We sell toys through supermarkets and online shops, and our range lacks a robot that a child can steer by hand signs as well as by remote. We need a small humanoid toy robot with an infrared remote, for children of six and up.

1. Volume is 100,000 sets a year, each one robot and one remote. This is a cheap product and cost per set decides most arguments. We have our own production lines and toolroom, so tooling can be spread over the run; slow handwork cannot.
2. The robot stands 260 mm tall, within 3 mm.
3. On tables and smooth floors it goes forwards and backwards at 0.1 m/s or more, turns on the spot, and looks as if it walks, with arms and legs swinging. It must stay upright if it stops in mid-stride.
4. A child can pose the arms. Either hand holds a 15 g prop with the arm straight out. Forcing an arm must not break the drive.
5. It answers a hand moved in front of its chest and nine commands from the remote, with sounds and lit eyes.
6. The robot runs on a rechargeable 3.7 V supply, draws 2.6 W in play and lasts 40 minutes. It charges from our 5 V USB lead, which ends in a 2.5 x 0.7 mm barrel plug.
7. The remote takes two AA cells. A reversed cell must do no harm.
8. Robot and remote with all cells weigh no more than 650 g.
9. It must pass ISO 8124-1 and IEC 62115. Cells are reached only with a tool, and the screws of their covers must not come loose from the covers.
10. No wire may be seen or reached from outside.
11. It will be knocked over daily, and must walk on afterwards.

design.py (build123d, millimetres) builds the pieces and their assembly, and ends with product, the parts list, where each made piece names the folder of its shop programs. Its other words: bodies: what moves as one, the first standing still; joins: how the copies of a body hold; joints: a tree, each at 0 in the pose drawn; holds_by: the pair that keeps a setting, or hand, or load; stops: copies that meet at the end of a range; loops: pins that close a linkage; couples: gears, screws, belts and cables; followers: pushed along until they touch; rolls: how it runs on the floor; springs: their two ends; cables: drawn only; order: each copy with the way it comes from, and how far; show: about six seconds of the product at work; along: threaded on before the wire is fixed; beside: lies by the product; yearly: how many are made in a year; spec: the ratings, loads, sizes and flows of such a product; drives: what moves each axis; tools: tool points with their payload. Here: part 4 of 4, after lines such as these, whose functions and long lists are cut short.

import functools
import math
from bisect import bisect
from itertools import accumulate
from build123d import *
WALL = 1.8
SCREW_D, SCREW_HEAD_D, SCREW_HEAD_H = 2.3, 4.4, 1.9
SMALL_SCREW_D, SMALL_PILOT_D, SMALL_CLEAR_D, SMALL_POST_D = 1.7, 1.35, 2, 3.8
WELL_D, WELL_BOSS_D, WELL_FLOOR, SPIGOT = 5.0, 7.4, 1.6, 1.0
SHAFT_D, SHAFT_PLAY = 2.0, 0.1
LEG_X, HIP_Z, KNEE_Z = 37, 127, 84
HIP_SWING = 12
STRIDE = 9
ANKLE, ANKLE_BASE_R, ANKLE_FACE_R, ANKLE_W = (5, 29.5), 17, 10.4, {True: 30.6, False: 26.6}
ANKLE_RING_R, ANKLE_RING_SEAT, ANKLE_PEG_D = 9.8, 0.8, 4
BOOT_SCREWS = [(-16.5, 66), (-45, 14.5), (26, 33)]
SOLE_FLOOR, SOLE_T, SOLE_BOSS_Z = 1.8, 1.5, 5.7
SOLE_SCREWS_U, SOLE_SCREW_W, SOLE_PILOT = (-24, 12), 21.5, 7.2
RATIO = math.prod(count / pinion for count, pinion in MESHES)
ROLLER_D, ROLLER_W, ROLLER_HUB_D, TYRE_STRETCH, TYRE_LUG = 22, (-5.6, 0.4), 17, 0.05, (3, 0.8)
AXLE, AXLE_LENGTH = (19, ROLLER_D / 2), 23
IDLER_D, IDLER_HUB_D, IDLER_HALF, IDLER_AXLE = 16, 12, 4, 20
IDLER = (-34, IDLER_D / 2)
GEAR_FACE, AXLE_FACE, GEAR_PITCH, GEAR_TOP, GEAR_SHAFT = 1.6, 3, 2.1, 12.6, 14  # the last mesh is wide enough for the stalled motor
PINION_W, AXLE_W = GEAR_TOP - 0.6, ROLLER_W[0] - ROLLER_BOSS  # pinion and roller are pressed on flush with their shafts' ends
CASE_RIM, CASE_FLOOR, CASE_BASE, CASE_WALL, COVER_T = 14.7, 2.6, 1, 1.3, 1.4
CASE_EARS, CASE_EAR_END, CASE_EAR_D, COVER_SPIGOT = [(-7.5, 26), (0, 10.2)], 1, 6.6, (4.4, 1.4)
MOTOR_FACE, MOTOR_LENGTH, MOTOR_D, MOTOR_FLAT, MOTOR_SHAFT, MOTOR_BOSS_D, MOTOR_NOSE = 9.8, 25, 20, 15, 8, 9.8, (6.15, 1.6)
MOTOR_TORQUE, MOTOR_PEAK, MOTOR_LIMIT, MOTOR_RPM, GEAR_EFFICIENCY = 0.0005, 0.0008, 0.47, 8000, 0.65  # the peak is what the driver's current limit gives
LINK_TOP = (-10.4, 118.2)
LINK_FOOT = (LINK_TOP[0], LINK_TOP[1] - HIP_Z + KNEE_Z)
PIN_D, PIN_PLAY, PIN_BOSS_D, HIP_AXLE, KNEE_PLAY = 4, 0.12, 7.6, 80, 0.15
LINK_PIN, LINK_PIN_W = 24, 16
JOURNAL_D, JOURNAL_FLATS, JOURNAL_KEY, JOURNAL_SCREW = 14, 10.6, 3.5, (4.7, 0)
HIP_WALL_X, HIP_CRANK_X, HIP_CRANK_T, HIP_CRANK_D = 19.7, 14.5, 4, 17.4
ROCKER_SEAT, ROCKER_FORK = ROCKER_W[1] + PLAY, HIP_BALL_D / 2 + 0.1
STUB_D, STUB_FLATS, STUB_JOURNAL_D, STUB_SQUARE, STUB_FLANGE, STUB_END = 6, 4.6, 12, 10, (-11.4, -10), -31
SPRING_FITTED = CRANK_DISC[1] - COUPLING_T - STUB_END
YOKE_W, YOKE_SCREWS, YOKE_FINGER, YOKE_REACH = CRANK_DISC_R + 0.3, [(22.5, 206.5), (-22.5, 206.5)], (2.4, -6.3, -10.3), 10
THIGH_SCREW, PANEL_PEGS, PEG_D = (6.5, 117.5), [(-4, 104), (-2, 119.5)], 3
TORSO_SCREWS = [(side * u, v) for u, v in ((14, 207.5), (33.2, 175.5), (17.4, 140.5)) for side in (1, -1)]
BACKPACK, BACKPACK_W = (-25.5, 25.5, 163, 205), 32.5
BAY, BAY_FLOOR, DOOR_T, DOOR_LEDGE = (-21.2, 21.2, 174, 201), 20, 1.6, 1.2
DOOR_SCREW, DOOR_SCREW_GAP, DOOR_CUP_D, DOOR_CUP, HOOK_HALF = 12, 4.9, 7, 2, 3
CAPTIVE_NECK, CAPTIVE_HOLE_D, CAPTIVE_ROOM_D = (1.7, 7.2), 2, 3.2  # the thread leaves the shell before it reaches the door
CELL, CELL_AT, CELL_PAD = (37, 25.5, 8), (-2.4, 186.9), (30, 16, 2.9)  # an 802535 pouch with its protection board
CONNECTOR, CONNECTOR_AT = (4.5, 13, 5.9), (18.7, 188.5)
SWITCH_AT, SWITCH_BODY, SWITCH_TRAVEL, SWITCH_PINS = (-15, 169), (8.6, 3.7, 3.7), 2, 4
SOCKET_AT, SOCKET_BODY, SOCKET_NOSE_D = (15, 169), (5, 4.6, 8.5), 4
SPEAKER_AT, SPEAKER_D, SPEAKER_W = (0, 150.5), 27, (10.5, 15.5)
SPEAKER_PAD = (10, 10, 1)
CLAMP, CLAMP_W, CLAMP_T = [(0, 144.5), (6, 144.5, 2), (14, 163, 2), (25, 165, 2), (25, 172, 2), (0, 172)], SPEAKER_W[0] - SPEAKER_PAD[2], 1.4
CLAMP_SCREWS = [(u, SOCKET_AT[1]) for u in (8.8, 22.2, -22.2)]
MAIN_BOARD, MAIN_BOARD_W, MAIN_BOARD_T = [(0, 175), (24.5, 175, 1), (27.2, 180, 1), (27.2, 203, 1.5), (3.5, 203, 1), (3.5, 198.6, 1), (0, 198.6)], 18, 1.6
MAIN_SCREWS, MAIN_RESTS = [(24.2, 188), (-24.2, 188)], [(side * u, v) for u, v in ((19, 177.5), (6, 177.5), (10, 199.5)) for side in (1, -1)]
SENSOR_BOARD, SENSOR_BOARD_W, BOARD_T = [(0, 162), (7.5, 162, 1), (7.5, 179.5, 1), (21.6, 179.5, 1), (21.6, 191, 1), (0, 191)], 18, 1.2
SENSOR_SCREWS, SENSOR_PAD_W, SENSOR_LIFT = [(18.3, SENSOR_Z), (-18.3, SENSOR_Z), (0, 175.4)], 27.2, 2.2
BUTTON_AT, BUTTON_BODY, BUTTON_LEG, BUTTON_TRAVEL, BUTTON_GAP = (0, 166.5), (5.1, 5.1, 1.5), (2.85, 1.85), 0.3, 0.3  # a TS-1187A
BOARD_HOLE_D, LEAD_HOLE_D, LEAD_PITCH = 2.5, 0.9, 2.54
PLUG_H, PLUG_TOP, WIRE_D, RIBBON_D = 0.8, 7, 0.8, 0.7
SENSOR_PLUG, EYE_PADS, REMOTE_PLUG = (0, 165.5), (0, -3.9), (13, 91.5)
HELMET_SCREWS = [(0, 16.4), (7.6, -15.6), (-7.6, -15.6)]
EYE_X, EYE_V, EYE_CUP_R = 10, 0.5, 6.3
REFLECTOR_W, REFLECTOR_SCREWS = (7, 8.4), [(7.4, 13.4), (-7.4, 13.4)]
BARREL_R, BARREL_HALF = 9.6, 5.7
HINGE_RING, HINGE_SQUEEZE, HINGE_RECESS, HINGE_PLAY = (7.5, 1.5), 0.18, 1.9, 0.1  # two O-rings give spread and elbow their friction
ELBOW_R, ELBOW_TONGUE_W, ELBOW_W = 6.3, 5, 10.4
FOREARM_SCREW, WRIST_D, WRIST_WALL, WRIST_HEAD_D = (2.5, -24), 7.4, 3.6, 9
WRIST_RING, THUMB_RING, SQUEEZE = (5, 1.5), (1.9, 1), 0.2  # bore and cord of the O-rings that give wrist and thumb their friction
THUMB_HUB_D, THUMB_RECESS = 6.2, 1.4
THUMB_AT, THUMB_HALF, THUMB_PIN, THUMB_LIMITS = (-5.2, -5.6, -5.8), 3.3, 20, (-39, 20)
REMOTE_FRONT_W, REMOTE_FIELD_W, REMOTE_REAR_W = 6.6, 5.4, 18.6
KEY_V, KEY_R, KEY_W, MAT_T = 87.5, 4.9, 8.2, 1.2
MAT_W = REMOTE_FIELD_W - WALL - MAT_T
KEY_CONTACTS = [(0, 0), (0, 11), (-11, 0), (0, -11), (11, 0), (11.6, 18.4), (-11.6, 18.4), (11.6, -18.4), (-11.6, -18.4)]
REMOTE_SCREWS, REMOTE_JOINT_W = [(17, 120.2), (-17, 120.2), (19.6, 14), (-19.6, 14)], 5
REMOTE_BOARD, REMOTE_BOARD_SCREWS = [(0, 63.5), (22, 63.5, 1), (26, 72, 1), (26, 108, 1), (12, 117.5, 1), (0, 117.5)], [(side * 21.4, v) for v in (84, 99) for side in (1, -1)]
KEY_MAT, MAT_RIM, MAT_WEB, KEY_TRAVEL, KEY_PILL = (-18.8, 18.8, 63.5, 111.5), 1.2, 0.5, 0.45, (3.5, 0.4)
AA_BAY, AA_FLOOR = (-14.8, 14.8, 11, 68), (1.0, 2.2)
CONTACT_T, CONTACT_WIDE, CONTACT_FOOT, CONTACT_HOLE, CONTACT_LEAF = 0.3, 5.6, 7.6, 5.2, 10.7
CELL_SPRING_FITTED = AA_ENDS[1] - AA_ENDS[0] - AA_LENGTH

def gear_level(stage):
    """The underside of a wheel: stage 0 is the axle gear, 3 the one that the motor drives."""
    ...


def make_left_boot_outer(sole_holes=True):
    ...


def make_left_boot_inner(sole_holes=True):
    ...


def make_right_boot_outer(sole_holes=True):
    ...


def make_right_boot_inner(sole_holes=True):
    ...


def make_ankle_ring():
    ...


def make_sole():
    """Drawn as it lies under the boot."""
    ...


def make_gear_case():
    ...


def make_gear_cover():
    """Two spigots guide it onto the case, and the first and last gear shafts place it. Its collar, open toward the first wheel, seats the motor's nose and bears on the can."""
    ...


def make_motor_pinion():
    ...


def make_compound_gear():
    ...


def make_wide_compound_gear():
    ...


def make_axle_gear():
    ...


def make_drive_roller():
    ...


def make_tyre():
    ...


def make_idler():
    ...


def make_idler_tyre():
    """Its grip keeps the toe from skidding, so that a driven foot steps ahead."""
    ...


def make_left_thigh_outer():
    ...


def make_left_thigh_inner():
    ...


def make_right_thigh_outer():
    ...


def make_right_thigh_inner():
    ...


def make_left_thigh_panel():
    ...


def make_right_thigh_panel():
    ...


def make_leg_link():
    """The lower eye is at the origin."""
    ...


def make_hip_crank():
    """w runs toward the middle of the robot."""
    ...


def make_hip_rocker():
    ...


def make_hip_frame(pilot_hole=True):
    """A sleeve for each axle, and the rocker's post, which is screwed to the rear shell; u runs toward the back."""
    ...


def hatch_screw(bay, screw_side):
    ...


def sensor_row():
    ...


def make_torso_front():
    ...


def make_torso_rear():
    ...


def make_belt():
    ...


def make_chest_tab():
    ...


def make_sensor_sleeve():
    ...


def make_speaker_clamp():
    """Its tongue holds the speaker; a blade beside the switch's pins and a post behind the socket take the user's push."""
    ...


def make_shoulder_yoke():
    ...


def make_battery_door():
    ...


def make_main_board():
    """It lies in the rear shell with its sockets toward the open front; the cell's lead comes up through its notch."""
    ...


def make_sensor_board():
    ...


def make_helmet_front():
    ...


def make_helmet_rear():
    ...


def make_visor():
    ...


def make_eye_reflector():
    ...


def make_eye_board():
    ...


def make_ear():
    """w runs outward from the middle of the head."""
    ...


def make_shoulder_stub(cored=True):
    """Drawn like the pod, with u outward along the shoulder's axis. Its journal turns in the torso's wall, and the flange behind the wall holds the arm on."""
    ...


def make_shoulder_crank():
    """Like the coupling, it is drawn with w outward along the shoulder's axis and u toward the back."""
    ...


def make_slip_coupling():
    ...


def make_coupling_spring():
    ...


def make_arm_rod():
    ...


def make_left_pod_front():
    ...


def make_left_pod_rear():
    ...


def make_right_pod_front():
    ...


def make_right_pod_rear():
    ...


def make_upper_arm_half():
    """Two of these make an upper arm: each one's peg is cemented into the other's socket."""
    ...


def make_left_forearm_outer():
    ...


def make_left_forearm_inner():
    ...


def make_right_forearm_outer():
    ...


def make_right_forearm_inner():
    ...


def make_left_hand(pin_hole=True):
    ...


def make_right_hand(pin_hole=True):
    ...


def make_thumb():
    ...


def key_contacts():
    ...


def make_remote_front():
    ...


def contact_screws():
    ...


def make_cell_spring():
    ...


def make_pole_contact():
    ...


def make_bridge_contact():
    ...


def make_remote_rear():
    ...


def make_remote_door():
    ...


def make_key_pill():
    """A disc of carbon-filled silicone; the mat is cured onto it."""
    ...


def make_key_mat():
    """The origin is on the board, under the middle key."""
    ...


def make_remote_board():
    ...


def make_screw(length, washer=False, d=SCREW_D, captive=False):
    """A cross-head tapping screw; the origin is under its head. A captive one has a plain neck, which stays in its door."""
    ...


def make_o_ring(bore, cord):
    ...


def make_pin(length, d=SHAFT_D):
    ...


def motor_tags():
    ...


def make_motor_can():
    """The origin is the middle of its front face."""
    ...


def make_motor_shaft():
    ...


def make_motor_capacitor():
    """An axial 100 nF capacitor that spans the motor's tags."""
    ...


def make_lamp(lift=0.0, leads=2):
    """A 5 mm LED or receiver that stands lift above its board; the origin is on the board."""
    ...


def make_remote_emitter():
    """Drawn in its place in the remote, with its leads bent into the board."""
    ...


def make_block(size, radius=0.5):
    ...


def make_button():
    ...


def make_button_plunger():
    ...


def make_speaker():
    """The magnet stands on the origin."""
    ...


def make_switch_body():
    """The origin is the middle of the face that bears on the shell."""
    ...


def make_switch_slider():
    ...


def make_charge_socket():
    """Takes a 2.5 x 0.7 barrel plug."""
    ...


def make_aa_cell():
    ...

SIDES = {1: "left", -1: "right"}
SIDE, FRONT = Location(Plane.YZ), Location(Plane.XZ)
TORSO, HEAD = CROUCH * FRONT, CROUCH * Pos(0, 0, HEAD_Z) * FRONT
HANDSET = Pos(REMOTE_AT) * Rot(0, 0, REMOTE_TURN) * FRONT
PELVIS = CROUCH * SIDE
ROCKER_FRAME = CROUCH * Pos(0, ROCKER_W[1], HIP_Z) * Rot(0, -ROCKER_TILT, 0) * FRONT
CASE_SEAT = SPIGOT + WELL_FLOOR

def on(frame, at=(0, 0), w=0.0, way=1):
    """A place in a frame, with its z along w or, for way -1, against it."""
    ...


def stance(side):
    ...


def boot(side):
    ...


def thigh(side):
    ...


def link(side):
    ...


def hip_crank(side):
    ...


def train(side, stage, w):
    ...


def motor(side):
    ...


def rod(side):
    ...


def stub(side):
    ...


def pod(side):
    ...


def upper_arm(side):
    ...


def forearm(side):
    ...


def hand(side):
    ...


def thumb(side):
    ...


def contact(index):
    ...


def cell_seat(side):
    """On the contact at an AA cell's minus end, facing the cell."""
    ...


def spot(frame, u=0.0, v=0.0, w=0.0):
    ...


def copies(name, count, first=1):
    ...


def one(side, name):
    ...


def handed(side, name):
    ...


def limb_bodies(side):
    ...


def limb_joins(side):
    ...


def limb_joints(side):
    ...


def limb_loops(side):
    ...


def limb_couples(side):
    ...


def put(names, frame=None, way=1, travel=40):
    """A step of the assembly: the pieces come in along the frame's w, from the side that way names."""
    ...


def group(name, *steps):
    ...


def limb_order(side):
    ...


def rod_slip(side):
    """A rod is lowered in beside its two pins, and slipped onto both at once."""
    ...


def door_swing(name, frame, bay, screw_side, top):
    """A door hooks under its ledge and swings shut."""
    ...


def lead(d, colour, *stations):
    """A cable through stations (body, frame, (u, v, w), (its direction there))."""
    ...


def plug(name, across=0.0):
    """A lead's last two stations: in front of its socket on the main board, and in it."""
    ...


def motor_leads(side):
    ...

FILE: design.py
def torso_leads():
    at = lambda point, way: ("torso", TORSO, point, way)
    held = lambda point, way: ("torso", HANDSET, point, way)
    forward, up, inner, bay, pair = (0, 0, 1), (0, 1, 0), WALL - BACKPACK_W, BAY_FLOOR + CELL[2] / 2, ((1, "red"), (-1, "black"))
    return [
        *[lead(WIRE_D, colour, at((CELL_AT[0] + CELL[0] / 2, BAY[2] + 3.5, pole - bay), (1, 0.2, 0)), at((CONNECTOR_AT[0], CONNECTOR_AT[1] - CONNECTOR[1] / 2, pole - bay), up)) for pole, colour in pair],
        *[lead(WIRE_D, colour, at((CONNECTOR_AT[0], CONNECTOR_AT[1] + CONNECTOR[1] / 2, pole - bay), up), at((14.5, BAY[3] - 0.65, pole - bay), (-1, 0, 0)), at((5, BAY[3] - 0.65, pole - bay), (-1, 0, 0)),
               at((pole, BAY[3], -17.5), forward), at((pole, BAY[3] - 1, -8), forward), at((5 + pole, 199 - pole * 0.5, -3.5), (1, -0.2, 0)), *plug("cell", pole)) for pole, colour in pair],
        *[lead(WIRE_D, "blue", at((SWITCH_AT[0] + LEAD_PITCH * (pole > 0), SWITCH_AT[1], inner + SWITCH_BODY[2] + SWITCH_PINS), (0, 0.5, 1)), at((SWITCH_AT[0] + pole - 1, 173.2, -10), forward),
               at((SWITCH_AT[0] + pole + 1.5, 175.8, -6), (1, 1, 0)), *plug("switch", pole)) for pole, _ in pair],
        *[lead(WIRE_D, colour, at((SOCKET_AT[0] + 2.3 * pole, SOCKET_AT[1], inner + SOCKET_BODY[2] + 2), (pole * 0.2, 0.8, 1)), at((SOCKET_AT[0] + pole - 2, 173.2, -10), forward),
               at((SOCKET_AT[0] + pole * 0.8, 176.2, -6), (0.6, 0.8, 0)), *plug("charge", pole * 0.6)) for pole, colour in pair],
        *[lead(WIRE_D, "yellow", at((-11, SPEAKER_AT[1] - 1.5 * pole, -SPEAKER_W[0] - 2.4), forward), at((-13 + pole, 156, -4.5), (-0.3, 1, 0.2)), at((-19 + pole * 0.6, 173, -3), (-0.2, 1, 0)), *plug("speaker", pole * 0.6))
          for pole, _ in pair],
        *[lead(WIRE_D, colour, ("torso", HEAD, (EYE_PADS[0] + LEAD_PITCH / 2 * pole, EYE_PADS[1], REFLECTOR_W[0] - BOARD_T), (0, -0.3, -1)), ("torso", HEAD, (pole, -15, 0), (0, -1, 0)), at((pole * 0.8 - 1, 206, 0), (0, -1, 0)),
               at((pole - 2, 194, 7), (0, -1, 0)), at((pole - 3, 182, 0), (0, -0.7, -1)), *plug("eyes", pole * 1.5)) for pole, colour in pair],
        *[lead(RIBBON_D, "grey", at((SENSOR_PLUG[0] + core, SENSOR_PLUG[1] - 2.5, SENSOR_BOARD_W - BOARD_T - 1.4), (0, -1, 0)), at((core, 150, 11), (0, 0, -1)), at((core - 2, 162, 6.5), (-0.2, 1, 0)),
               at((core - 9, 189, 5), up), *plug("sensors", core)) for core in (k - 2.5 for k in range(6))],
        *[lead(WIRE_D, colour, held((screw[0] + pole * 2.4, screw[1] + 2, CONTACT_T - AA_FLOOR[0] + 0.2), (pole, 0, 0)), held((pole * 17, 77, -6), (0, 0.3, -1)), held((pole * 10, 82, -12), (-pole, 0.6, 0)),
               held((pole - 2, 97, -12), up), held((REMOTE_PLUG[0] - 7, 106 - pole, -12), (1, 0, 0)), held((REMOTE_PLUG[0] + pole * 0.5, 97, -12), (0, -1, 0)),
               *(held((REMOTE_PLUG[0] + pole * 0.5, REMOTE_PLUG[1], MAT_W - BOARD_T - w), forward) for w in (PLUG_TOP, PLUG_H)))
          for (pole, colour), screw in zip(pair, contact_screws()[1:])]]


def made_of(material, finish, *names):
    return {name: {"folder": name.lower().replace(" ", "_"), "material": material, "finish": finish} for name in names}


def pairs(*names):
    return [f"{side.capitalize()} {name}" for name in names for side in SIDES.values()]


def special_screw(kind, length, neck=0):
    return {"bought": f"{kind} tapping screw {SCREW_D} x {length}", "material": "steel", "finish": "zinc steel", "threads": [{"male": True, "d": SCREW_D, "pitch": -1, "from": [0, 0, -neck], "to": [0, 0, -length]}]}


def unit(bought, finish, grams, *names, **more):
    return {name: {"bought": bought, "finish": finish, "grams": weight, **more} for name, weight in zip(names, grams)}


WHITE, RED, BLACK, NATURAL = "#f2f0ea plastic", "#b5121f plastic", "#141414 plastic", "#ece8dc plastic"
TAPPING = {(SCREW_D, 8): ("Torso", "Helmet", "Boot", "Sole", "Gear cover", "Thigh", "Hip crank", "Hip frame", "Yoke", "Pod", "Forearm", "Remote"),
           (SCREW_D, 6): ("Main board", "Sensor board", "Clamp", "Reflector", "Eye board"), (SMALL_SCREW_D, 5): ("Remote board", "Contact")}
WHEEL_TORQUE = RATIO * GEAR_EFFICIENCY

if __name__ == "__main__":
    screw = {length: make_screw(length) for length in (6, 8)}
    small_screw, captive_screw, wrist_ring, thumb_ring = make_screw(5, d=SMALL_SCREW_D), make_screw(DOOR_SCREW, captive=True), make_o_ring(*WRIST_RING), make_o_ring(*THUMB_RING)
    washer_screw, hinge_ring, key_pill, hip_axle, link_pin = make_screw(6, True), make_o_ring(*HINGE_RING), make_key_pill(), make_pin(HIP_AXLE, PIN_D), make_pin(LINK_PIN, PIN_D)

    pin = {length: make_pin(length) for length in (THUMB_PIN, GEAR_SHAFT, IDLER_AXLE, AXLE_LENGTH)}
    sole, ankle_ring, gear_case, gear_cover, motor_can, motor_shaft = make_sole(), make_ankle_ring(), make_gear_case(), make_gear_cover(), make_motor_can(), make_motor_shaft()
    capacitor, motor_pinion, compound_gear, axle_gear, drive_roller = make_motor_capacitor(), make_motor_pinion(), make_compound_gear(), make_axle_gear(), make_drive_roller()
    tyre, idler, leg_link, crank, arm_rod, ear = make_tyre(), make_idler(), make_leg_link(), make_hip_crank(), make_arm_rod(), make_ear()
    shoulder_stub, shoulder_crank, coupling, spring = make_shoulder_stub(), make_shoulder_crank(), make_slip_coupling(), make_coupling_spring()
    upper_arm_half, thumb_piece, eye_lamp, emitter, pole_contact, aa_cell = make_upper_arm_half(), make_thumb(), make_lamp(), make_lamp(SENSOR_LIFT), make_pole_contact(), make_aa_cell()
    wide_gear, idler_tyre, cell_spring, back = make_wide_compound_gear(), make_idler_tyre(), make_cell_spring(), WALL - BACKPACK_W
    assembly = Compound(children=[
        TORSO * make_torso_rear(),  # Torso rear-1
        TORSO * make_torso_front(),  # Torso front-1
        *[on(TORSO, at, -CASE_SEAT, -1) * screw[8] for at in TORSO_SCREWS],  # Torso screw
        TORSO * make_belt(),  # Belt-1
        TORSO * make_chest_tab(),  # Chest tab-1
        TORSO * make_sensor_sleeve(),  # Sensor sleeve-1
        on(TORSO, w=SENSOR_BOARD_W, way=-1) * make_sensor_board(),  # Sensor board-1
        *[on(TORSO, at, SENSOR_BOARD_W) * emitter for at in sensor_row()[::2]],  # Gesture emitter
        on(TORSO, sensor_row()[1], SENSOR_BOARD_W) * make_lamp(SENSOR_LIFT, 3),  # Infrared receiver-1
        on(TORSO, BUTTON_AT, SENSOR_BOARD_W) * make_button(),  # Wake button-1
        on(TORSO, BUTTON_AT, SENSOR_BOARD_W) * make_button_plunger(),  # Button plunger-1
        *[on(TORSO, at, SENSOR_BOARD_W - BOARD_T, -1) * screw[6] for at in SENSOR_SCREWS],  # Sensor board screw
        on(TORSO, w=-MAIN_BOARD_W) * make_main_board(),  # Main board-1
        *[on(TORSO, at, MAIN_BOARD_T - MAIN_BOARD_W) * screw[6] for at in MAIN_SCREWS],  # Main board screw
        on(TORSO, SPEAKER_AT, -SPEAKER_W[0], -1) * make_speaker(),  # Speaker-1
        TORSO * make_speaker_clamp(),  # Speaker clamp-1
        on(TORSO, SPEAKER_AT, -SPEAKER_W[0]) * make_block(SPEAKER_PAD),  # Speaker pad-1
        *[on(TORSO, at, CLAMP_T - CLAMP_W) * screw[6] for at in CLAMP_SCREWS],  # Clamp screw
        on(TORSO, SWITCH_AT, back, -1) * make_switch_body(),  # Main switch-1
        on(TORSO, SWITCH_AT, back, -1) * Pos(SWITCH_TRAVEL / 2, 0) * make_switch_slider(),  # Switch slider-1
        on(TORSO, SOCKET_AT, back, -1) * make_charge_socket(),  # Charge socket-1
        on(TORSO, CELL_AT, -BAY_FLOOR, -1) * make_block(CELL, 1.5),  # Battery-1
        on(TORSO, CONNECTOR_AT, -BAY_FLOOR, -1) * make_block(CONNECTOR),  # Battery connector-1
        on(TORSO, CELL_AT, -BAY_FLOOR - CELL[2], -1) * make_block(CELL_PAD),  # Battery pad-1
        TORSO * make_battery_door(),  # Battery door-1
        on(TORSO, hatch_screw(BAY, -1), DOOR_CUP - BACKPACK_W, -1) * captive_screw,  # Battery door screw-1
        ROCKER_FRAME * make_hip_rocker(),  # Hip rocker-1
        PELVIS * make_hip_frame(),  # Hip frame-1
        *[on(PELVIS, at, -HIP_AXLE / 2) * hip_axle for at in ((0, HIP_Z), LINK_TOP)],  # Hip axle
        on(TORSO, (0, HIP_Z), -ROCKER_SEAT - CASE_SEAT, -1) * screw[8],  # Hip frame screw-1
        TORSO * make_shoulder_yoke(),  # Shoulder yoke-1
        *[on(TORSO, at, YOKE_W + WALL) * screw[8] for at in YOKE_SCREWS],  # Yoke screw
        HEAD * make_helmet_front(),  # Helmet front-1
        HEAD * make_helmet_rear(),  # Helmet rear-1
        *[on(HEAD, at, -CASE_SEAT, -1) * screw[8] for at in HELMET_SCREWS],  # Helmet screw
        HEAD * make_visor(),  # Visor-1
        HEAD * make_eye_reflector(),  # Eye reflector-1
        *[on(HEAD, at, REFLECTOR_W[0], -1) * screw[6] for at in REFLECTOR_SCREWS],  # Reflector screw
        on(HEAD, w=REFLECTOR_W[0], way=-1) * make_eye_board(),  # Eye board-1
        *[on(HEAD, (side * EYE_X, EYE_V), REFLECTOR_W[0]) * eye_lamp for side in SIDES],  # Eye lamp
        on(HEAD, (0, EYE_V), REFLECTOR_W[0] - BOARD_T, -1) * screw[6],  # Eye board screw-1
        *[HEAD * Rot(0, 90 * side, 0) * ear for side in SIDES],  # Ear
        boot(1) * make_left_boot_outer(),  # Left boot outer-1
        boot(1) * make_left_boot_inner(),  # Left boot inner-1
        boot(-1) * make_right_boot_outer(),  # Right boot outer-1
        boot(-1) * make_right_boot_inner(),  # Right boot inner-1
        *[on(boot(side), at, -side * CASE_SEAT, -side) * screw[8] for side in SIDES for at in BOOT_SCREWS],  # Boot screw
        *[on(boot(side), ANKLE, side * (ANKLE_W[True] - ANKLE_RING_SEAT), side) * ankle_ring for side in SIDES],  # Ankle ring
        *[stance(side) * sole for side in SIDES],  # Sole
        *[on(stance(side), (x * SOLE_SCREW_W, y), SOLE_BOSS_Z - WELL_FLOOR, -1) * screw[8] for side in SIDES for y in SOLE_SCREWS_U for x in SIDES],  # Sole screw
        *[boot(side) * gear_case for side in SIDES],  # Gear case
        *[boot(side) * gear_cover for side in SIDES],  # Gear cover
        *[on(boot(side), at, CASE_RIM + COVER_T) * screw[8] for side in SIDES for at in CASE_EARS],  # Gear cover screw
        *[motor(side) * motor_can for side in SIDES],  # Motor
        *[motor(side) * motor_shaft for side in SIDES],  # Motor shaft
        *[on(motor(side), (0, motor_tags()[0][1]), -MOTOR_LENGTH - 0.9) * capacitor for side in SIDES],  # Motor capacitor
        *[train(side, 4, PINION_W) * motor_pinion for side in SIDES],  # Motor pinion
        *[train(side, stage, gear_level(stage)) * compound_gear for side in SIDES for stage in (2, 3)],  # Compound gear
        *[train(side, 1, gear_level(1)) * wide_gear for side in SIDES],  # Wide compound gear
        *[train(side, stage, CASE_RIM + COVER_T - GEAR_SHAFT) * pin[GEAR_SHAFT] for side in SIDES for stage in (1, 2, 3)],  # Gear shaft
        *[train(side, 0, gear_level(0)) * axle_gear for side in SIDES],  # Axle gear
        *[train(side, 0, AXLE_W) * pin[AXLE_LENGTH] for side in SIDES],  # Drive axle
        *[train(side, 0, sum(ROLLER_W) / 2) * drive_roller for side in SIDES],  # Drive roller
        *[train(side, 0, sum(ROLLER_W) / 2) * tyre for side in SIDES],  # Tyre
        *[on(boot(side), IDLER) * idler for side in SIDES],  # Idler
        *[on(boot(side), IDLER) * idler_tyre for side in SIDES],  # Idler tyre
        *[on(boot(side), IDLER, -IDLER_AXLE / 2) * pin[IDLER_AXLE] for side in SIDES],  # Idler axle
        *[link(side) * leg_link for side in SIDES],  # Leg link
        *[on(boot(side), LINK_FOOT, -side * LINK_PIN_W, side) * link_pin for side in SIDES],  # Link pin
        thigh(1) * make_left_thigh_outer(),  # Left thigh outer-1
        thigh(1) * make_left_thigh_inner(),  # Left thigh inner-1
        thigh(1) * make_left_thigh_panel(),  # Left thigh panel-1
        thigh(-1) * make_right_thigh_outer(),  # Right thigh outer-1
        thigh(-1) * make_right_thigh_inner(),  # Right thigh inner-1
        thigh(-1) * make_right_thigh_panel(),  # Right thigh panel-1
        *[on(thigh(side), at, -side * CASE_SEAT, -side) * screw[8] for side in SIDES for at in ((0, KNEE_Z), THIGH_SCREW)],  # Thigh screw
        *[hip_crank(side) * crank for side in SIDES],  # Hip crank
        *[on(hip_crank(side), JOURNAL_SCREW, HIP_CRANK_T / 2) * screw[8] for side in SIDES],  # Hip crank screw
        *[rod(side) * arm_rod for side in SIDES],  # Arm rod
        *[pod(side) * shoulder_stub for side in SIDES],  # Shoulder stub
        *[stub(side) * shoulder_crank for side in SIDES],  # Shoulder crank
        *[stub(side) * coupling for side in SIDES],  # Slip coupling
        *[on(stub(side), w=STUB_END) * spring for side in SIDES],  # Coupling spring
        *[on(stub(side), w=STUB_END, way=-1) * washer_screw for side in SIDES],  # Stub screw
        pod(1) * make_left_pod_front(),  # Left pod front-1
        pod(1) * make_left_pod_rear(),  # Left pod rear-1
        pod(-1) * make_right_pod_front(),  # Right pod front-1
        pod(-1) * make_right_pod_rear(),  # Right pod rear-1
        *[on(pod(side), w=-side * CASE_SEAT, way=-side) * screw[8] for side in SIDES],  # Pod screw
        *[on(upper_arm(side), way=way) * upper_arm_half for side in SIDES for way in SIDES],  # Upper arm half
        *[on(pod(side), w=way * side * (BARREL_HALF - HINGE_RECESS / 2)) * hinge_ring for side in SIDES for way in SIDES],  # Spread O-ring
        *[on(forearm(side), w=way * side * (ELBOW_TONGUE_W - HINGE_PLAY - HINGE_RECESS / 2)) * hinge_ring for side in SIDES for way in SIDES],  # Elbow O-ring
        forearm(1) * make_left_forearm_outer(),  # Left forearm outer-1
        forearm(1) * make_left_forearm_inner(),  # Left forearm inner-1
        forearm(-1) * make_right_forearm_outer(),  # Right forearm outer-1
        forearm(-1) * make_right_forearm_inner(),  # Right forearm inner-1
        *[on(forearm(side), at, -side * CASE_SEAT, -side) * screw[8] for side in SIDES for at in ((0, 0), FOREARM_SCREW)],  # Forearm screw
        hand(1) * make_left_hand(),  # Left hand-1
        hand(-1) * make_right_hand(),  # Right hand-1
        *[thumb(side) * thumb_piece for side in SIDES],  # Thumb
        *[on(thumb(side), w=way * (THUMB_HALF - THUMB_RECESS + THUMB_RING[1] / 2)) * thumb_ring for side in SIDES for way in SIDES],  # Thumb O-ring
        *[hand(side) * Pos(0, WRIST_WALL / 2) * Rot(90, 0, 0) * wrist_ring for side in SIDES],  # Wrist O-ring
        *[on(thumb(side), w=side * (THUMB_AT[0] + THUMB_PIN / 2 - 0.15), way=-side) * pin[THUMB_PIN] for side in SIDES],  # Thumb pin
        HANDSET * make_remote_front(),  # Remote front-1
        HANDSET * make_remote_rear(),  # Remote rear-1
        *[on(HANDSET, at, -REMOTE_JOINT_W - CASE_SEAT, -1) * screw[8] for at in REMOTE_SCREWS],  # Remote screw
        on(HANDSET, (0, KEY_V), MAT_W) * make_key_mat(),  # Key mat-1
        *[on(HANDSET, at, MAT_W + KEY_TRAVEL) * key_pill for at in key_contacts()],  # Key pill
        on(HANDSET, w=MAT_W, way=-1) * make_remote_board(),  # Remote board-1
        HANDSET * make_remote_emitter(),  # Remote emitter-1
        *[on(HANDSET, at, MAT_W - BOARD_T, -1) * small_screw for at in REMOTE_BOARD_SCREWS],  # Remote board screw
        contact(0) * make_bridge_contact(),  # Bridge contact-1
        *[contact(index) * pole_contact for index in (1, 2)],  # Pole contact
        *[on(HANDSET, at, CONTACT_T - AA_FLOOR[0]) * small_screw for at in contact_screws()],  # Contact screw
        *[cell_seat(side) * cell_spring for side in SIDES],  # Cell spring
        *[on(cell_seat(side), w=CELL_SPRING_FITTED) * aa_cell for side in SIDES],  # AA cell
        HANDSET * make_remote_door(),  # Remote door-1
        on(HANDSET, hatch_screw(AA_BAY, 1), DOOR_CUP - REMOTE_REAR_W, -1) * captive_screw,  # Remote door screw-1
    ])

product = {
    "name": "Gesture-controlled toy robot with infrared remote",
    "yearly": 100000,
    "pieces": {
        **made_of("ABS", WHITE, "Torso front", "Torso rear", "Helmet front", "Helmet rear", "Battery door", "Speaker clamp", "Shoulder yoke", "Gear case", "Gear cover", "Upper arm half", "Remote front", "Remote rear", "Remote door",
                  *pairs("boot outer", "boot inner", "thigh outer", "thigh inner", "forearm outer", "forearm inner")),
        **made_of("ABS", RED, "Chest tab", "Thumb", *pairs("thigh panel", "pod front", "pod rear", "hand")),
        **made_of("ABS", BLACK, "Belt", "Ear", "Ankle ring", "Sole", "Sensor sleeve", "Eye reflector"),
        **made_of("PC", "#17141a plastic", "Visor"),
        **made_of("acetal (POM)", NATURAL, "Motor pinion", "Compound gear", "Wide compound gear", "Axle gear", "Drive roller", "Idler", "Leg link", "Hip crank", "Hip rocker", "Hip frame", "Arm rod",
                  "Shoulder stub", "Shoulder crank", "Slip coupling"),
        **made_of("TPE", "black rubber", "Tyre", "Idler tyre"),
        **made_of("silicone", "black rubber", "Key mat"),
        **made_of("spring steel", "spring steel", "Coupling spring"),
        **made_of("spring steel", "nickel", "Cell spring"),
        **made_of("phosphor bronze", "nickel", "Bridge contact", "Pole contact"),
        **made_of("FR4", "green plastic", "Main board", "Sensor board", "Eye board", "Remote board"),
        **{f"{name} screw": {"bought": f"TAPPING {d}x{length}"} for (d, length), names in TAPPING.items() for name in names},
        "Stub screw": special_screw("washer-head", 6),
        **{f"{name} door screw": special_screw("captive", DOOR_SCREW, CAPTIVE_NECK[1]) for name in ("Battery", "Remote")},
        **{f"{name} O-ring": {"bought": "ORING {}x{}".format(*size)} for name, size in (("Wrist", WRIST_RING), ("Thumb", THUMB_RING), ("Spread", HINGE_RING), ("Elbow", HINGE_RING))},
        **{name: {"bought": f"ISO2338 {d:g}x{length}"} for name, d, length in (("Gear shaft", SHAFT_D, GEAR_SHAFT), ("Idler axle", SHAFT_D, IDLER_AXLE), ("Link pin", PIN_D, LINK_PIN), ("Hip axle", PIN_D, HIP_AXLE))},
        # The knurls, which grip in hand, gear and roller, are not drawn
        **unit(f"knurled steel pin 2 x {THUMB_PIN}", "steel", [0.5], "Thumb pin", material="steel"),
        **unit(f"knurled steel axle 2 x {AXLE_LENGTH}", "steel", [0.55], "Drive axle", material="steel"),
        **unit("130 DC motor 3.7 V 8000 rpm 1 W", "zinc steel", [16.2, 0.8], "Motor", "Motor shaft"),
        **unit("ceramic capacitor 100 nF 50 V", "#d79a2b plastic", [0.02], "Motor capacitor"),
        **unit("lithium polymer cell 802535, 3.7 V 650 mAh, with protection circuit and thermistor", "aluminium", [14], "Battery"),  # the thermistor works the cell's own protection
        **unit("in-line connector pair, 2 ways, 2 mm pitch, 2 A", NATURAL, [0.3], "Battery connector"),
        # The pads are drawn as they lie squeezed
        **unit("foam pad 1.5 mm", "dark grey foam", [0.02], "Speaker pad", material="foam"),
        **unit("foam pad 4 mm", "dark grey foam", [0.1], "Battery pad", material="foam"),
        **unit("conductive carbon silicone pill {} x {}, under 100 ohm".format(*KEY_PILL), "black rubber", [0.005], "Key pill", material="silicone"),
        **unit("speaker 27 mm 8 ohm 0.5 W", "zinc steel", [5], "Speaker"),
        **unit("slide switch SS-12D00 0.5 A", BLACK, [0.4, 0.1], "Main switch", "Switch slider"),
        **unit("DC barrel socket 2.5 x 0.7, 5 V 1 A", BLACK, [0.6], "Charge socket"),
        **unit("tactile switch TS-1187A 5.1 x 5.1 x 1.5, 50 mA", "steel", [0.1, 0.01], "Wake button", "Button plunger"),
        **unit("LED 5 mm red 20 mA", "red glass", [0.3], "Eye lamp"),
        **unit("infrared LED 5 mm 940 nm 50 mA", BLACK, [0.3], "Gesture emitter"),
        **unit("infrared receiver 5 mm 38 kHz 3.3 V", BLACK, [0.3], "Infrared receiver"),
        **unit("infrared LED 5 mm 940 nm 100 mA", "clear", [0.3], "Remote emitter"),
        "AA cell": {"bought": "CELL AA", "grams": 23}},
    "bodies": {"torso": ["Torso rear-1"], "rocker": ["Hip rocker-1"], "slider": ["Switch slider-1"], "tab": ["Chest tab-1"], "plunger": ["Button plunger-1"], **limb_bodies(1), **limb_bodies(-1)},
    "joins": [["Belt-1", "Torso front-1", "glue"], *([ear, "Helmet front-1", "glue"] for ear in copies("Ear", 2)), ["Battery pad-1", "Battery door-1", "glue"], ["Speaker pad-1", "Speaker-1", "glue"],
              ["Cell spring-1", "Bridge contact-1", "solder"], ["Cell spring-2", "Pole contact-2", "solder"], ["Remote emitter-1", "Remote board-1", "solder"],
              *([copy, "Eye board-1", "solder"] for copy in copies("Eye lamp", 2)), *([copy, "Sensor board-1", "solder"] for copy in (*copies("Gesture emitter", 2), "Infrared receiver-1", "Wake button-1")),
              *([axle, "Hip frame-1", "press"] for axle in copies("Hip axle", 2)), *(["Key mat-1", pill, "overmould"] for pill in copies("Key pill", len(KEY_CONTACTS))),
              *limb_joins(1), *limb_joins(-1)],
    "joints": [*limb_joints(1), *limb_joints(-1),
               {"name": "rocker", "type": "hinge", "on": "torso", "moves": "rocker", "at": spot(ROCKER_FRAME), "axis": [0, 1, 0]},
               {"name": "power", "type": "slide", "on": "torso", "moves": "slider", "at": spot(TORSO, *SWITCH_AT, WALL - BACKPACK_W), "axis": [1, 0, 0], "range": [0, SWITCH_TRAVEL], "holds_by": ["Main switch-1", "Switch slider-1"]},
               *({"name": name, "type": "slide", "on": "torso", "moves": name, "at": spot(TORSO, *BUTTON_AT, w), "axis": [0, 1, 0], "range": [0, travel]}
                 for name, w, travel in (("tab", 24.5, BUTTON_GAP + BUTTON_TRAVEL), ("plunger", SENSOR_BOARD_W + 1, BUTTON_TRAVEL)))],
    "stops": [{"joint": "left hip", "at": limit - STRIDE, "between": ["Hip axle-2", "Left thigh inner-1"]} for limit in (-HIP_SWING, HIP_SWING)],
    "loops": [*limb_loops(1), *limb_loops(-1)],
    "couples": [*limb_couples(1), *limb_couples(-1)],
    "followers": [{"joint": f"{name} coupling", "between": [one(side, "Slip coupling"), one(side, "Shoulder crank")], "toward": -1} for side, name in SIDES.items()]
    + [{"joint": "plunger", "between": ["Button plunger-1", "Chest tab-1"], "toward": -1}],
    "springs": [{"copy": one(side, "Coupling spring"), "from": [f"{name} pod", spot(stub(side), w=STUB_END)], "to": [f"{name} coupling", spot(stub(side), w=STUB_END + SPRING_FITTED)]} for side, name in SIDES.items()],
    "rolls": {"along": [0, -1, 0], "wheels": [[f"{name} {joint}", one(side, piece)] for side, name in SIDES.items() for joint, piece in (("wheel", "Tyre"), ("idler", "Idler tyre"))]},
    "drives": [{"joint": f"{name} wheel", "by": [one(side, "Motor"), one(side, "Motor shaft")], "rated": round(MOTOR_TORQUE * WHEEL_TORQUE, 4), "peak": round(MOTOR_PEAK * WHEEL_TORQUE, 3), "speed": round(6 * MOTOR_RPM / RATIO)}
               for side, name in SIDES.items()],
    "tools": [{"on": handed(side, "hand"), "at": spot(hand(side), 0, -20), "payload_kg": 0.015} for side in SIDES],
    # Rails: 5 V 0.3 A from the USB lead to the charger; 3.7 V from the cell, which unplugs in its bay, through a 1.5 A resettable fuse, 0.7 A running and 1.4 A at most; 3 V 60 mA from two AA cells in the remote.
    # Each motor hangs on one bridge of a DRV8847, limited to 0.47 A, by a pair through knee and hip; the speaker on one transistor; the eyes on a pair through the neck;
    # both emitters, the receiver and the wake button on a six-way ribbon. The main switch works a transistor that breaks the cell's line, and so stops the drives; so does the charging lead.
    "cables": [*motor_leads(1), *motor_leads(-1), *torso_leads()],
    "order": [
        *limb_order(1), *limb_order(-1),
        group("eyes", put("Eye board-1"), put(copies("Eye lamp", 2), HEAD, 1, 10), put("Eye reflector-1", HEAD, 1, 15), put("Eye board screw-1", HEAD, -1, 10)),
        group("head", put("Helmet front-1"), put("Visor-1", HEAD, -1), put("@eyes", HEAD, -1), put(copies("Reflector screw", 2), HEAD, -1, 20), put("Helmet rear-1", HEAD, -1),
              put(copies("Helmet screw", 3), HEAD, -1), *(put(one(side, "Ear"), SIDE, side, 10) for side in SIDES)),
        group("sensors", put("Sensor board-1"), put([*copies("Gesture emitter", 2), "Infrared receiver-1"], TORSO, 1, 10), put(["Wake button-1", "Button plunger-1"], TORSO, 1, 10),
              put("Sensor sleeve-1", TORSO, 1, 15)),
        group("chest", put("Torso front-1"), put("Chest tab-1", TORSO, -1), put("@sensors", TORSO, -1), put(copies("Sensor board screw", 3), TORSO, -1)),
        group("legs", put("Hip frame-1"), put(copies("Hip axle", 2), PELVIS, 1, 55), *(put(f"@{name} leg", PELVIS, side, 35) for side, name in SIDES.items()), put("Hip rocker-1", TORSO, -1, 12)),
        group("battery door", put("Battery door-1"), put("Battery pad-1", TORSO, 1, 10)),
        put("Torso rear-1"), put(["Main switch-1", "Switch slider-1"], TORSO), put(["Charge socket-1", "Speaker-1"], TORSO), put("Speaker pad-1", TORSO), put("Speaker clamp-1", TORSO), put(copies("Clamp screw", 3), TORSO),
        put("Main board-1", TORSO), put(copies("Main board screw", 2), TORSO), put("@legs", TORSO, 1, 70), put("Hip frame screw-1", TORSO, -1, 12),
        put("@left arm", TORSO, 1, 70), put("@right arm", TORSO, 1, 70), put("@head", TORSO, 1, 60), rod_slip(1), rod_slip(-1), put("Shoulder yoke-1", TORSO), put(copies("Yoke screw", 2), TORSO), put("@chest", TORSO, 1, 60),
        put(copies("Torso screw", 6), TORSO, -1), put("Belt-1", TORSO), put(["Battery-1", "Battery connector-1"], TORSO, -1, 20), door_swing("@battery door", TORSO, BAY, -1, BACKPACK_W), put("Battery door screw-1", TORSO, -1, 10),
        group("remote board", put("Remote board-1"), put("Remote emitter-1", HANDSET, -1, 10)),
        *(group(name, put(plate), put(one(side, "Cell spring"), cell_seat(side), 1, 10)) for name, plate, side in (("bridge", "Bridge contact-1", 1), ("minus pole", "Pole contact-2", -1))),
        group("remote back", put("Remote rear-1"), put("@bridge", HANDSET, 1, 20), put("@minus pole", HANDSET, 1, 20), put("Pole contact-1", HANDSET, 1, 20), put(copies("Contact screw", 3), HANDSET, 1, 10)),
        group("keys", put("Key mat-1"), put(copies("Key pill", len(KEY_CONTACTS)), HANDSET, -1, 5)),
        group("remote", put("Remote front-1"), put("@keys", HANDSET, -1, 15), put("@remote board", HANDSET, -1, 15), put(copies("Remote board screw", 4), HANDSET, -1, 10), put("@remote back", HANDSET, -1, 20),
              put(copies("Remote screw", 4), HANDSET, -1, 25), put(copies("AA cell", 2), HANDSET, -1, 25), door_swing("Remote door-1", HANDSET, AA_BAY, 1, REMOTE_REAR_W), put("Remote door screw-1", HANDSET, -1, 10)),
        put("@remote", HANDSET)],
    "beside": ["Remote front-1", "Remote rear-1"],
    "show": [{"light": True, "seconds": 0.3},
             *({"move": {"left hip": swing - STRIDE, "roll": -40 * step}, "seconds": 0.7} for step, swing in enumerate((1 - HIP_SWING, HIP_SWING - 1, 1 - HIP_SWING), 1)),
             {"move": {"left spread": 38, "right spread": 40, "left elbow": 60, "right elbow": 35, "left hip": 0}, "seconds": 1},
             {"move": {"left arm lift": 90, "right arm lift": 60, "left wrist": 90, "right wrist": 75, "left thumb": -30, "right thumb": -30}, "seconds": 1.2},
             {"move": {f"{name} {joint}": 0 for name in SIDES.values() for joint in ("arm lift", "wrist", "thumb")}, "seconds": 0.8},
             {"move": {"roll": 0, **{f"{name} {joint}": 0 for name in SIDES.values() for joint in ("spread", "elbow")}}, "seconds": 1.2}],
    "spec": {"size": [None, None, 260], "grams": 500, "volts": 3.7, "watts": 2.6, "run_hours": 0.67}}
